Farm, site and workshop crews join and part 19 mm bore hoses many times a day, often in gloves and without tools. They carry water, diesel, mild chemicals and small granules. They need the female half of a cam-and-groove (camlock) hose coupling, worked by hand levers. It must stay locked when the hose is dragged. Lines are drained before parting, so no valve is needed.

The coupling takes any 3/4 inch adapter to A-A-59326 and spare gaskets to the same standard. Users supply the hose clamps.

It is a middle-priced trade item, and price matters once it seals and lasts. The maker is a hose-fittings firm building 20,000 a year. Tooling can be bought for each piece, but assembly is by hand at a bench with one small press.

| Item | Target or limit |
|---|---|
| Working pressure | 17 bar |
| Temperature | −20 to +80 °C |
| Clear passage | at least 11 mm |
| Length, levers closed | at most 95 mm |
| Width, levers closed | at most 60 mm |
| Mass | at most 130 g |
| Hand force to close | at most 100 N a lever |
| Sideways load at the hose end | 400 N, no lasting bend |
| Socket bore (standard) | 32.36 ±0.13 mm |
| Gasket recess (standard) | 36.1 ±0.4 mm across, 6.35 ±0.4 mm wide |
| Gasket (standard) | 34.9 mm outside, 22.2 mm inside, 5.5 mm thick |
| Adapter | 32.1 mm outside; round groove 26.3 mm across at its bottom, 9.5 mm profile radius, centred 12 mm from the nose |

The adapter's groove sizes are provisional. Gauge a bought adapter before tools are cut.

The designer's answer:

**What pulls the joint apart**

1. **Separating load.** The nose bears on the gasket between 22.2 and 32.1 mm across. Taking the pressure as acting out to 30 mm, the thrust at 17 bar is 1.7 × π/4 × 30² = 1,202 N. The squeezed gasket adds an estimated 450 N.

2. **Two levers, opposite each other.** The locked cams press the groove's flank at about 56° to the axis, so only 0.55 of their force acts along it. Each pin then carries (1,202 + 450) / 2 / 0.55 = about 1,500 N, and I design for 1,600 N. A single lever would put about 3,000 N on one pin and push the adapter sideways against the bore.

**Locking past centre**

3. **Pivot position.** The pins stand 21 mm either side of the axis and 12.3 mm behind the mouth. This puts the lobes in the adapter's groove when its nose meets the gasket.

4. **A lobe of three arcs.** A toe of 4.5 mm radius clears the adapter by 1.3 mm when the lever is open. A slow arc of 5.8 mm radius then draws the adapter in. The crest, 7.2 mm from the pivot, passes dead centre 26° before the stop, and a quicker arc of 4.5 mm radius lets the adapter back by 0.25 mm. The thrust now passes about 0.7 mm from the pivot on the closing side, so pressure holds the lever shut. A lever that stopped at dead centre would have no such closing arm, and a dragged hose could start it open.

5. **Stops in the body.** Closed, the handle rests on the socket's rear edge, 1.3° inward of parallel. Open, its back rests on a small land at the window's front edge, at 128°. No extra piece is needed.

6. **Seat depth follows from the lobe.** The locked nose lies 22.4 mm behind the mouth. With the seat at 26.9 mm, the 5.5 mm gasket is squeezed by about 1.0 mm.

**One body from mouth to hose**

7. **Socket and hose shank in one piece.** A screwed-in shank would add a thread to seal and another piece to machine.

8. **Aluminium A380, pressure die cast.** The body is about 23 cm³, or 63 g. In stainless steel it would weigh about 180 g, over the limit for the whole coupling. At 20,000 a year a die pays for itself against milling ears and windows from bar.

9. **Wall over the gasket.** I hold the recess low in its tolerance, at 35.9 × 6.1 mm, which leaves at least 2.3 mm of wall outside it, measured radially. Between its two collars the socket is sunk to 38.5 mm across, giving a wall of about 3 mm there.

10. **Sloping windows.** Each lobe enters the bore through a window whose rear wall slopes at 30°. A square wall at its outer end, 21 mm behind the mouth, would break into the gasket recess, which starts at 20.8 mm. The slope leaves about 1.15 mm of metal.

11. **Shank thickest at its root.** The passage is 13.1 mm across at the seat and opens to 15.4 mm at the tip. Its core therefore draws out of the tip, and the wall is 2.5 mm where bending is greatest and 1.5 mm at the end. With 400 N at the tip, the section just past the root blend sees 400 × 46 mm of moment, about 42 MPa.

12. **Hose grip.** Two barbs of 20.4 mm stretch the 19 mm hose. Three steps of 19 mm on the socket side of each barb give the clamped lining edges to press into. The steep faces look toward the socket and resist pulling off. Pressure pulls with up to 1.7 × π/4 × 20.4² = 556 N, and the hold under a user's clamp is to be tested.

**Pins, levers, rings and gasket**

13. **Pins of 4.01 mm in cold-drawn 304.** With the reactions at the ears' inner faces, bending is 800 N × 2.12 mm / 6.33 mm³ = 268 MPa. Soft 304 yields at about 230 MPa, and even wire of 500 MPa would bend at four times working pressure, where each pin sees about 4,800 N: 2,400 × 2.12 / 6.33 = 804 MPa. The wire is therefore ordered at 900 MPa yield, though that is harder to knurl. The plain shank is a light drive in both ears. A short knurl bites the upper ear and keeps the pin from working out.

14. **Levers in stainless 304.** The lobe slides on the adapter at every closing, so it has to be hard-wearing and rustproof. It is 7 mm thick in a slot of 7.4 mm at the bore. Outside the fork the handle widens to 9 mm for the hand. It reaches 47.5 mm from the pivot. One of 35.5 mm would need about 130 N on a rough, dry adapter; the extra 12 mm gives the hand a third more arm. Closed, the handle ends about 60 mm behind the mouth and leaves the last 21 mm of the shank clear for a hose clamp. The rings lie over that length, so the clamp's screw needs turning to lie between the levers, there as well as further in.

15. **Pull rings.** A 28 mm ring gives a gloved user something to hook when the levers lie back along the hose.

16. **Gasket in NBR of 60 Shore A.** NBR stands diesel and water. A harder grade would raise the force at the levers.

**Making 20,000 a year**

- **Body:** die cast with four slides, for the socket, the shank bore and the two windows, then tumbled. Cores, ears and slots carry draft. The gate is turned off. Mouth, bore, recess and seat are turned in one chucking, and each pair of ears is reamed in line. The undercut recess can't be cast, and the distance from pin to seat sets the squeeze.
- **Levers:** investment cast, which gives the lobe, bevels and eye without draft. The gate sits on the back, away from the lobe. The pivot is reamed, then the lever is tumbled and passivated.
- **Pins:** cut from drawn wire, sized and chamfered in one blow, knurl rolled, passivated.
- **Rings:** close-wound from 301 spring wire, cut off and tumbled.
- **Gasket:** compression moulded, parted half way up its rims so that no flash lies on a sealing face.
- **Bought in:** wire, alloy, rubber compound and the printed leaflet only.

**Putting it together**

1. Deburr and wash the body.
2. Fold the gasket, push it down the bore and let it spring into its recess.
3. Wind a ring through each lever's eye.
4. Set the levers in their forks, lobes toward the bore.
5. Press each pin in, plain end first, until it is flush.
6. Swing the levers, lock in a test adapter and test for leaks.
7. Pack the coupling with its leaflet.

**Check against the brief**

| Target | Verdict |
|---|---|
| 17 bar | Missed until the fork corners are stronger: I estimate that they pass the alloy's yield at this pressure, as set out below. Hoop stress over the recess is only 1.7 × 17.95 / 2.3 = 13 MPa |
| −20 to +80 °C | Within NBR's usual range; cold sealing to be tested |
| Water, diesel, mild chemicals, granules | Water and diesel suit NBR and aluminium. The buyer must name the chemicals, to be checked against both. Granules may lodge on the flat step from 22.2 to 13.1 mm at the seat: to be tried with the largest in use |
| Joined many times a day | Not shown: lobes, pins and gasket need a wear test over the life the buyer expects |
| Passage 11 mm | Met: 13.1 mm at the narrowest |
| Length 95 mm | Met: 81.5 mm |
| Width 60 mm | Met as modelled: 52 mm over the closed levers, rings lying back. The catches have 4 mm a side left |
| Mass 130 g | Met as modelled: 118 g. The catches and stronger forks must share the 12 g left |
| Closing force 100 N | Missed at worst. With the longer handle I estimate 64 / 1.33 = 48 N at a friction of 0.3, 130 / 1.33 = 98 N on a rough, dry adapter, and 120 / 1.33 = 90 N at a friction of 0.3 with all sizes at their tight limits. Rough, dry and tight together would still take 130 × 120 / 64 / 1.33 = 183 N, so a leaflet with each coupling tells crews to keep the lobes greased: about 90 N, to be measured. Rough, dry lobes at tight sizes still miss, so this stays open: sizes must be held closer and the lobes made to slide more easily, unless the buyer agrees to greasing |
| 400 N sideways | Shank at 42 MPa nominal, against a yield of about 160 MPa; the locked joint is to be tested, once the share that its pins and forks take on top of the pressure load has been worked out |
| Stays locked when dragged | Missed if a ring snags, otherwise to be tested. Thrust holds the levers on their stops, but there is no catch, so a snagged ring can pull one open. Each lever needs a catch that closes by itself and is freed by a gloved thumb, not by the ring; it adds parts and weight |
| Standard bore, recess, gasket | Met as drawn: 32.36 mm; 35.9 × 6.1 mm, where turning must keep above 35.7 × 5.95 mm; 34.9 × 22.2 × 5.5 mm |
| 20,000 a year, middle price | Processes suit the volume; not costed, which must be done before tools are ordered |

Weak spots I must close:

- **Fork corner.** The corner at the floor of each fork is sharp. I estimate a local peak of 185 MPa at 1,600 N a pin, above the alloy's yield. It needs a radius that the lever clears, and then a repeated-load test. The overload below would raise the peak to 185 × 3 = 555 MPa, against a strength of about 320 MPa, so the metal round the corner must be thickened too if the radius can't bring it under.
- **Overpressure.** At four times working pressure each pin would see about 4,800 N. The walls and the pins have that reserve; the fork corners don't. Hose joints are normally expected to have it, since one that lets go whips the hose. The joint needs a burst test at 68 bar.
- **Squeeze scatter.** With pin height, lobe and adapter all at their limits, I estimate 0.6 to 1.5 mm of squeeze. Sealing at 0.6 mm has yet to be proved at 17 bar; if it leaks, the pin height and the lobe must be held closer.
- **Adapter groove.** A profile radius of 8 or 11 mm in place of 9.5 would move the squeeze to about 1.5 or 0.6 mm. The seat depth is fixed only after a real adapter has been gauged.

The model that follows has neither the catches nor the stronger forks yet. I won't release it without both.

design.py (build123d, millimetres) builds the pieces and their assembly, and ends with product, the parts list, where each made piece names the folder of its shop programs. Its other words: bodies: what moves as one, the first standing still; joins: how the copies of a body hold; joints: a tree, each at 0 in the pose drawn; after: joints that move first; holds_by: the pair that keeps a setting, or hand, or load; stops: copies that meet at the end of a range; order: each copy with the way it comes from, and how far; show: about six seconds of the product at work; stands: false if it is held, hung or bolted down; slack: loose by nature, but captive; along: threaded on before the wire is fixed; yearly: how many are made in a year; spec: the ratings, loads, sizes and flows of such a product; turn: leaves its place by turning.

FILE: design.py
"""Cam-and-groove hose coupler, type C, 3/4 inch: a die-cast body, two cam levers with pull rings, and a face gasket."""
from math import asin, atan, degrees, radians, sin, sqrt, tan

from build123d import *


# Socket and gasket: the 3/4 inch cam-and-groove sizes of ASTM F1122 and A-A-59326
BORE_R = 32.36 / 2
GROOVE_R, GROOVE_W = 35.9 / 2, 6.1
GASKET_OD, GASKET_ID, GASKET_T = 34.9, 22.2, 5.5  # NBR of 60 Shore A, so that a hand closes the levers

# The mating adapter is sold apart. The lobes run over its groove's rounded rim onto the flank, and its nose squeezes the gasket
NECK_R, NECK_CURVE, NECK_TO_NOSE = 26.3 / 2, 9.5, 12  # its round groove, assumed
SQUEEZE, GASKET_EDGE_R = 1, 0.5

# Body: its axis is X, the mouth at x = 0
MOUTH_R, REAR_R, SOCKET_L, MOUTH_CHAMFER = 21, 20.6, 31, 1  # a collar at each end of the socket
WAIST_R, WAIST_FROM, WAIST_TO, FLANK_L = 38.5 / 2, 4.3, 21, 1.5  # sunk between the collars
EDGE_R, BLEND_R = 1, 0.8
EDGE_BREAK, BREAK_ANGLE, BREAK_RUN = 0.4, 30, 3  # turned edges; round the mouth the cut runs out over the ears' tips
FACE_DRAFT, SHANK_BLEND_R = 5, 3.5  # the socket's rear face, and where the shank grows out of it
REAR_EDGE = SOCKET_L - EDGE_R
ROOT_R, STEP_R, BARB_R = 9.2, 9.5, 10.2  # shank for a hose of 19 bore
FIRST_STEP, STEP_PITCH, STEPS, BARBS, BARB_LEAN = 37.5, 4.4, 3, 2, 20
LENGTH = FIRST_STEP + BARBS * (STEPS + 2) * STEP_PITCH
THROAT_R, PASSAGE_DRAFT = 13.1 / 2, 1.2  # narrowest at the seat, so that the shank is thickest at its root
EAR_R, EAR_Y, EAR_TOP, EAR_DRAFT = 16, 10, 10, 5  # an ear is the part of a disc that stands out of the socket
PIN_X, PIN_Y = 12.3, MOUTH_R
FORK_W, FORK_DRAFT, FORK_TO = 7.4, 2, 25  # the slot between two ears, its width at the bore
WINDOW_TO, FRONT_SLOPE, REAR_SLOPE = 21, 5, 30
STOP_DEPTH = 0.6  # a land on the window's front edge: the open lever's back lies flat on it
EJECTORS, EJECTOR_DEPTH = [(2, 3.5), (25.5, 6), (55, 5)], 0.1  # x and diameter of each round mark

# Lever: the pivot at the origin, the handle's underside along X
CREST_R, CREST_ANGLE = 7.2, 290  # the lobe's highest point: on dead centre 26 degrees before the stop
RISE_R, FALL_R = 5.8, 4.5  # a slow arc draws the adapter in; past the crest a quick one lets it back by 0.25
TOE_R, RISE_FROM = 4.5, 220  # ahead of the rise the lobe drops away, to clear the bore
RISE_CENTRE, FALL_CENTRE = (Vector(CREST_R - r, 0).rotate(Axis.Z, CREST_ANGLE) for r in (RISE_R, FALL_R))
TOE_CENTRE = RISE_CENTRE + Vector(RISE_R - TOE_R, 0).rotate(Axis.Z, RISE_FROM)
LOBE_T, HEEL_ANGLE, HEEL_R, BACK_R = 7, 57, 2, 10
HANDLE_H, HANDLE_W, HANDLE_FROM, RAMP_L = 5, 9, 10.5, 1.3
RIM, LAND = 1.5, 0.4  # the flats above and below the handle's bevel
HEAD_FROM, HEAD_TO, HEAD_LEAN = 38.5, 47.5, 30  # long enough for a hand to close it on a dry adapter
TIP_R, TIP_BEVEL, CORNER_R = 3.5, 2, 0.8
EYE_X, EYE_Y, EYE_D, EYE_CSK, EYE_T = 42, 1, 3.6, 4.6, 5.5
RECESS_FROM, RECESS_TAPER = 36, 40  # round the eye
POSE = 27.5
RELEASE = 128

# Pin, of cold-drawn wire, and ring
PIN_HOLE, KNURL_SEAT_D, PIVOT_BORE = 4, 4.1, 4.1  # reamed: both ears, the top of the upper ear, the lever
PIN_D = PIN_HOLE + 0.01  # the plain shank bears the load: a light drive in both ears, free in the lever
PIN_L, PIN_CHAMFER = 2 * EAR_TOP, 0.4
PIN_GIVE = (PIVOT_BORE - PIN_D) / 2  # play that a loaded lobe takes up
KNURL_D, KNURL_TEETH = KNURL_SEAT_D + 0.1, 14  # pointed teeth, rolled up out of the shank: only their tips bite
KNURL_L, KNURL_LEAD = 3.5, 12  # its length, and the angle of its lead-in
RING_OD, WIRE_D, RING_WRAP = 28, 2.4, 640  # wound through a little under two turns
RING_SLACK, RING_LEAN = 0.25, 2  # how it hangs in the eye
RING_R, RING_PITCH = (RING_OD - WIRE_D) / 2, WIRE_D + 0.1
RING_RISE = RING_PITCH * RING_WRAP / 360

# Locked, the handle lies on the socket's rear edge. The lobes then place the adapter, and with it the seat
LOCK = round(degrees(atan((REAR_R - PIN_Y) / (REAR_EDGE - PIN_X))), 1)
LOCKED_LOBE = Vector(PIN_X, PIN_Y) + FALL_CENTRE.rotate(Axis.Z, LOCK)
NECK_X = LOCKED_LOBE.X - sqrt((NECK_CURVE - FALL_R + PIN_GIVE) ** 2 - (NECK_R + NECK_CURVE - LOCKED_LOBE.Y) ** 2)
SEAT_X = round(NECK_X + NECK_TO_NOSE + GASKET_T - SQUEEZE, 1)

ON_BASE = (Align.CENTER, Align.CENTER, Align.MIN)


def slope(angle):
    return tan(radians(angle))


def passage_r(x):
    return THROAT_R + (x - SEAT_X) * slope(PASSAGE_DRAFT)


def shank_outline():
    """Shallow steps, then a barb of twice their length, and the same again."""
    points, x = [], FIRST_STEP
    for crest, pitches in ([(STEP_R, 1)] * STEPS + [(BARB_R, 2)]) * BARBS:
        points += [(x, ROOT_R), (x + (crest - ROOT_R) * slope(BARB_LEAN), crest)]
        x += pitches * STEP_PITCH
    return points + [(LENGTH, ROOT_R)]


def fork_slot(reach):
    """The drafted slab between the two ears on the +Y side, from the axis out to y = reach."""
    near, far = (FORK_W / 2 + (y - BORE_R) * slope(FORK_DRAFT) for y in (0, reach))
    with BuildPart() as slot:
        with BuildSketch(Plane.YZ):
            Polygon((0, -near), (reach, -far), (reach, far), (0, near), align=None)
        extrude(amount=FORK_TO)
    return slot.part


def fork_gap(reach):
    """The room for a lever: that slab, less the two collars at the ends of the window."""
    stop_y = MOUTH_R - STOP_DEPTH
    top_x, stop_x = (PIN_X - HANDLE_H / sin(radians(RELEASE)) + (y - PIN_Y) / slope(RELEASE) for y in (reach, stop_y))
    front = [(top_x, reach), (stop_x, stop_y), (stop_x + (stop_y - NECK_R) * slope(FRONT_SLOPE), NECK_R)]
    rear = [(WINDOW_TO - (REAR_R - y) * slope(REAR_SLOPE), y) for y in (NECK_R, reach)]
    with BuildPart() as collars:
        with BuildSketch(Plane.XZ):
            Polygon((0, 0), (SOCKET_L, 0), (SOCKET_L, REAR_R), (PIN_X, REAR_R), (PIN_X, MOUTH_R), (0, MOUTH_R), align=None)
        revolve(axis=Axis.X)
        with BuildSketch():
            Polygon(*front, *rear, align=None)
        extrude(amount=EAR_TOP, both=True, mode=Mode.SUBTRACT)
    return fork_slot(reach) - collars.part


def make_body():
    shoulder = SOCKET_L + (REAR_R - ROOT_R) * slope(FACE_DRAFT)
    with BuildPart() as barrel:  # socket and shank; cut to length at the mouth once the ears are on
        with BuildSketch(Plane.XY.rotated((-90, 0, 0))) as half:
            Polygon((-EAR_R, 0), (-EAR_R, MOUTH_R), (WAIST_FROM, MOUTH_R), (WAIST_FROM + FLANK_L, WAIST_R),
                    (WAIST_TO - FLANK_L, WAIST_R), (WAIST_TO, REAR_R), (SOCKET_L, REAR_R), (shoulder, ROOT_R),
                    *shank_outline(), (LENGTH, 0), align=None)
            fillet(half.vertices().filter_by_position(Axis.X, 0, SOCKET_L), EDGE_R)
            for x, radius in ((shoulder, SHANK_BLEND_R), (LENGTH, BLEND_R)):
                fillet(half.vertices().sort_by_distance((x, ROOT_R))[0], radius)
        revolve(axis=Axis.X)
    with BuildPart() as fork:
        Cone(EAR_R, EAR_R - EAR_TOP * slope(EAR_DRAFT), EAR_TOP, rotation=(0, 0, 180), align=ON_BASE)
        fillet(fork.edges().sort_by(Axis.Z)[-1], EDGE_R)
        mirror(about=Plane.XY)
    with BuildPart() as marks:
        for x, d in EJECTORS:
            with Locations((x, 0)):
                Cylinder(d / 2, 2 * MOUTH_R, align=ON_BASE)
        with Locations((0, 0, -EJECTOR_DEPTH)):
            add(barrel, mode=Mode.SUBTRACT)
    gap = fork_gap(2 * MOUTH_R)
    with BuildPart() as body:
        add(barrel)
        with Locations((PIN_X, 0)), PolarLocations(EAR_Y, 2, 90):
            add(fork)
        fillet(body.edges(Select.NEW), BLEND_R)
        split(bisect_by=Plane.YZ)
        with Locations(Rot(0, 0, 0), Rot(180, 0, 0)):
            add(gap, mode=Mode.SUBTRACT)
        add(marks, mode=Mode.SUBTRACT)
        with BuildSketch(Plane.XZ):  # bore, gasket groove, seat and passage; the mouth's outer edge
            lip, rim = SEAT_X - GROOVE_W, MOUTH_R - EDGE_BREAK
            Polygon((0, 0), (0, BORE_R + MOUTH_CHAMFER), (MOUTH_CHAMFER, BORE_R), (lip - EDGE_BREAK, BORE_R),
                    (lip, BORE_R + EDGE_BREAK), (lip, GROOVE_R), (SEAT_X, GROOVE_R), (SEAT_X, THROAT_R),
                    (LENGTH, passage_r(LENGTH)), (LENGTH, 0), align=None)
            Polygon((0, rim), (0, rim + BREAK_RUN), (BREAK_RUN * slope(BREAK_ANGLE), rim + BREAK_RUN), align=None)
        revolve(axis=Axis.X, mode=Mode.SUBTRACT)
        with Locations((PIN_X, PIN_Y, EAR_TOP), (PIN_X, -PIN_Y, EAR_TOP)):
            CounterBoreHole(PIN_HOLE / 2, KNURL_SEAT_D / 2, KNURL_L)
    return body.part


def make_lever():
    foot = 2 * EYE_Y - HANDLE_H
    corner = HEAD_TO - (HANDLE_H - EYE_Y) * slope(HEAD_LEAN)
    toe_from = 180 - degrees(asin((TOE_CENTRE.Y - HANDLE_H + BACK_R) / (BACK_R - TOE_R)))  # where the back runs into the lobe
    with BuildPart() as relief:  # what is taken off one flank
        with BuildSketch(Plane.XY.offset(HANDLE_W / 2)) as recess:
            top, bottom, right = HANDLE_H - RIM, 2 * foot, corner - RIM * slope(HEAD_LEAN)
            Polygon((RECESS_FROM, bottom), (right + (top - bottom) * slope(HEAD_LEAN), bottom), (right, top),
                    (RECESS_FROM, top), align=None)
            fillet(recess.vertices().sort_by_distance((right, top))[0], TIP_R - RIM)
        extrude(amount=(EYE_T - HANDLE_W) / 2, taper=RECESS_TAPER)
        with BuildSketch(Plane.YZ):  # the handle's bevel
            Polygon((foot, LOBE_T / 2), (LAND, LOBE_T / 2), (top, HANDLE_W / 2), (foot, HANDLE_W / 2), align=None)
        extrude(amount=HEAD_FROM)
        with BuildSketch(Plane.XZ):  # the lobe's flat side, and the bevel at the tip
            Polygon((-CREST_R, LOBE_T / 2), (HANDLE_FROM, LOBE_T / 2), (HANDLE_FROM + RAMP_L, HANDLE_W / 2),
                    (-CREST_R, HANDLE_W / 2), align=None)
            Polygon((HEAD_TO, EYE_T / 2), (HEAD_TO, HANDLE_W / 2), (HEAD_TO - TIP_BEVEL, HANDLE_W / 2), align=None)
        extrude(amount=2 * CREST_R, both=True)
    with BuildPart() as lever:
        with BuildSketch() as outline:
            with BuildLine():
                toe = CenterArc(TOE_CENTRE, TOE_R, toe_from, RISE_FROM - toe_from)
                CenterArc(RISE_CENTRE, RISE_R, RISE_FROM, CREST_ANGLE - RISE_FROM)
                fall = CenterArc(FALL_CENTRE, FALL_R, CREST_ANGLE, 270 + HEEL_ANGLE - CREST_ANGLE)
                back = JernArc(toe @ 0, -(toe % 0), BACK_R, 90 - toe_from)
                heel = PolarLine(fall @ 1, -(fall @ 1).Y, HEEL_ANGLE, length_mode=LengthMode.VERTICAL)
                head = [(HEAD_FROM, 0), (HEAD_FROM - foot * slope(HEAD_LEAN), foot), (corner, foot), (HEAD_TO, EYE_Y)]
                Polyline(heel @ 1, *head, (corner, HANDLE_H), back @ 1)
            make_face()
            for points, radius in (([heel @ 1], HEEL_R), (head, CORNER_R), ([(corner, HANDLE_H)], TIP_R)):
                fillet([outline.vertices().sort_by_distance(point)[0] for point in points], radius)
        extrude(amount=HANDLE_W / 2)
        add(relief, mode=Mode.SUBTRACT)
        Hole(PIVOT_BORE / 2)
        with Locations((EYE_X, EYE_Y, EYE_T / 2)):
            CounterSinkHole(EYE_D / 2, EYE_CSK / 2, counter_sink_angle=90)
        mirror(about=Plane.XY)
    return lever.part


def make_pin():
    r, knurl_from = PIN_D / 2, PIN_L - KNURL_L
    with BuildPart() as pin:
        with BuildSketch(Plane.XY.offset(knurl_from)):
            Polygon(*[Vector(radius, 0).rotate(Axis.Z, i * 180 / KNURL_TEETH)
                      for i, radius in enumerate([KNURL_D / 2, PIN_D - KNURL_D / 2] * KNURL_TEETH)], align=None)
        extrude(amount=KNURL_L)
        with Locations((0, 0, knurl_from)):  # the lead-in, and the chamfer at the top
            Cone(r, r + KNURL_L * slope(KNURL_LEAD), KNURL_L, align=ON_BASE, mode=Mode.INTERSECT)
            Cone(r - PIN_CHAMFER + KNURL_L, r - PIN_CHAMFER, KNURL_L, align=ON_BASE, mode=Mode.INTERSECT)
        Cylinder(r, knurl_from, align=ON_BASE)
        chamfer(pin.edges().sort_by(Axis.Z)[0], PIN_CHAMFER)
    return pin.part


def make_ring():
    """A split ring about Z. Between its two ends runs a single wire, which lies in the lever's eye."""
    with BuildPart() as ring:
        with BuildLine() as coil:
            Helix(RING_PITCH, RING_RISE, RING_R, center=(0, 0, -RING_RISE / 2))
        with BuildSketch(Plane(coil.line @ 0, z_dir=coil.line % 0)):
            Circle(WIRE_D / 2)
        sweep(is_frenet=True)
    return ring.part


def make_gasket():
    with BuildPart() as gasket:
        Cylinder(GASKET_OD / 2, GASKET_T, align=ON_BASE)
        Hole(GASKET_ID / 2)
        fillet(gasket.edges().filter_by(GeomType.CIRCLE), GASKET_EDGE_R)
    return gasket.part


AXIS_Z = MOUTH_R
SIDES = {1: 1, 2: -1}
PIVOTS = {n: Vector(PIN_X, side * PIN_Y, AXIS_Z) for n, side in SIDES.items()}
LEVERS = {1: Location(PIVOTS[1], (0, 0, POSE)), 2: Location(PIVOTS[2], (180, 0, POSE))}
EYES = {n: (LEVERS[n] * Pos(EYE_X, EYE_Y)).position for n in SIDES}
IN_EYE = Location((RING_R + RING_SLACK, 0, 0), (-90, 0, 180 - RING_WRAP / 2))

if __name__ == "__main__":
    lever, pin, ring = make_lever(), make_pin(), make_ring()
    assembly = Compound(children=[
        Location((0, 0, AXIS_Z)) * make_body(),  # Body-1
        Location((SEAT_X, 0, AXIS_Z), (0, -90, 0)) * make_gasket(),  # Gasket-1
        *[LEVERS[n] * lever for n in SIDES],  # Cam lever
        *[Location(PIVOTS[n] - (0, 0, EAR_TOP)) * pin for n in SIDES],  # Pivot pin
        *[Location(EYES[n], (RING_LEAN, 0, -RING_LEAN)) * IN_EYE * ring for n in SIDES],  # Pull ring
    ])

LOCKED, OPEN = LOCK - POSE, RELEASE - POSE
RATED_BAR, HAND_NEWTONS = 17, 100
CAM_NEWTONS = 1600  # on each pin: the rated pressure and the gasket, through the flank of the adapter's groove
THRUST = (Vector(NECK_X, NECK_R + NECK_CURVE) - LOCKED_LOBE).normalized()
product = {
    "name": "Cam-and-groove hose coupler, type C, 3/4 inch",
    "yearly": 20000,
    "pieces": {
        "Body": {"folder": "body", "material": "aluminium A380", "finish": "aluminium", "inside": "bright aluminium"},
        "Cam lever": {"folder": "lever", "material": "stainless steel 304", "finish": "stainless steel"},
        "Pivot pin": {"folder": "pin", "material": "stainless steel 304", "finish": "stainless steel"},
        "Pull ring": {"folder": "ring", "material": "stainless spring steel 301", "finish": "polished stainless steel"},
        "Gasket": {"folder": "gasket", "material": "rubber NBR", "finish": "black rubber"},
    },
    "bodies": {"body": ["Body-1", "Gasket-1", "Pivot pin-1", "Pivot pin-2"],
               **{f"lever {n}": [f"Cam lever-{n}"] for n in SIDES},
               **{f"ring {n}": [f"Pull ring-{n}"] for n in SIDES}},
    "joins": [[f"Pivot pin-{n}", "Body-1", "press"] for n in SIDES],
    "joints": [
        *[{"name": f"cam {n}", "type": "hinge", "on": "body", "moves": f"lever {n}", "at": PIVOTS[n], "axis": [0, 0, side],
           "range": [LOCKED, OPEN],
           "holds_by": "hand",  # free in an empty socket; on an adapter the gasket holds it past centre
           "after": {f"swing {n}": POSE}}
          for n, side in SIDES.items()],
        *[{"name": f"swing {n}", "type": "hinge", "on": f"lever {n}", "moves": f"ring {n}", "at": EYES[n], "axis": [0, 0, side],
           "slack": True} for n, side in SIDES.items()],  # the ring also tilts and slides a little in the eye
    ],
    "stops": [{"joint": f"cam {n}", "at": end, "between": [f"Cam lever-{n}", "Body-1"]} for n in SIDES for end in (LOCKED, OPEN)],
    "order": [
        {"put": ["Body-1"]},
        {"put": ["Gasket-1"], "from": [-1, 0, 0], "travel": SOCKET_L,  # pinched oval and tucked into its groove
         "turn": {"at": [SEAT_X - GASKET_T, 0, AXIS_Z - BORE_R], "axis": [0, -1, 0], "angle": 45}},
        *[{"group": f"arm {n}", "steps": [{"put": [f"Cam lever-{n}"]},  # the ring is sprung open and wound on like a key ring
                                          {"put": [f"Pull ring-{n}"], "along": f"Cam lever-{n}"}]} for n in SIDES],
        *[{"put": [f"@arm {n}"], "from": [0, side, 0], "travel": MOUTH_R} for n, side in SIDES.items()],
        {"put": ["Pivot pin-1", "Pivot pin-2"], "from": [0, 0, 1], "travel": PIN_L + 1},
    ],
    "show": [
        {"move": {"cam 1": OPEN, "cam 2": OPEN}, "seconds": 2},
        {"move": {"cam 1": LOCKED, "cam 2": LOCKED, "swing 1": POSE, "swing 2": POSE}, "seconds": 2.5},
        {"move": {"cam 1": 0, "cam 2": 0, "swing 1": 0, "swing 2": 0}, "seconds": 1.5},
    ],
    "stands": False,  # held in the hand, or hung on its hose
    "spec": {"size": [LENGTH, None, 2 * MOUTH_R], "grams": 118,
             "loads": [{"in": "Body-1", "bar": RATED_BAR}, *[{"joint": f"cam {n}", "newtons": HAND_NEWTONS} for n in SIDES],
                       *[{"on": f"Pivot pin-{n}", "newtons": CAM_NEWTONS, "way": [THRUST.X, side * THRUST.Y, 0], "at": PIVOTS[n]}
                         for n, side in SIDES.items()]],
             "flows": [{"of": "water", "bar": RATED_BAR, "in": [SEAT_X, 0, AXIS_Z], "out": [LENGTH - 1, 0, AXIS_Z], "bore": 13}]},
}
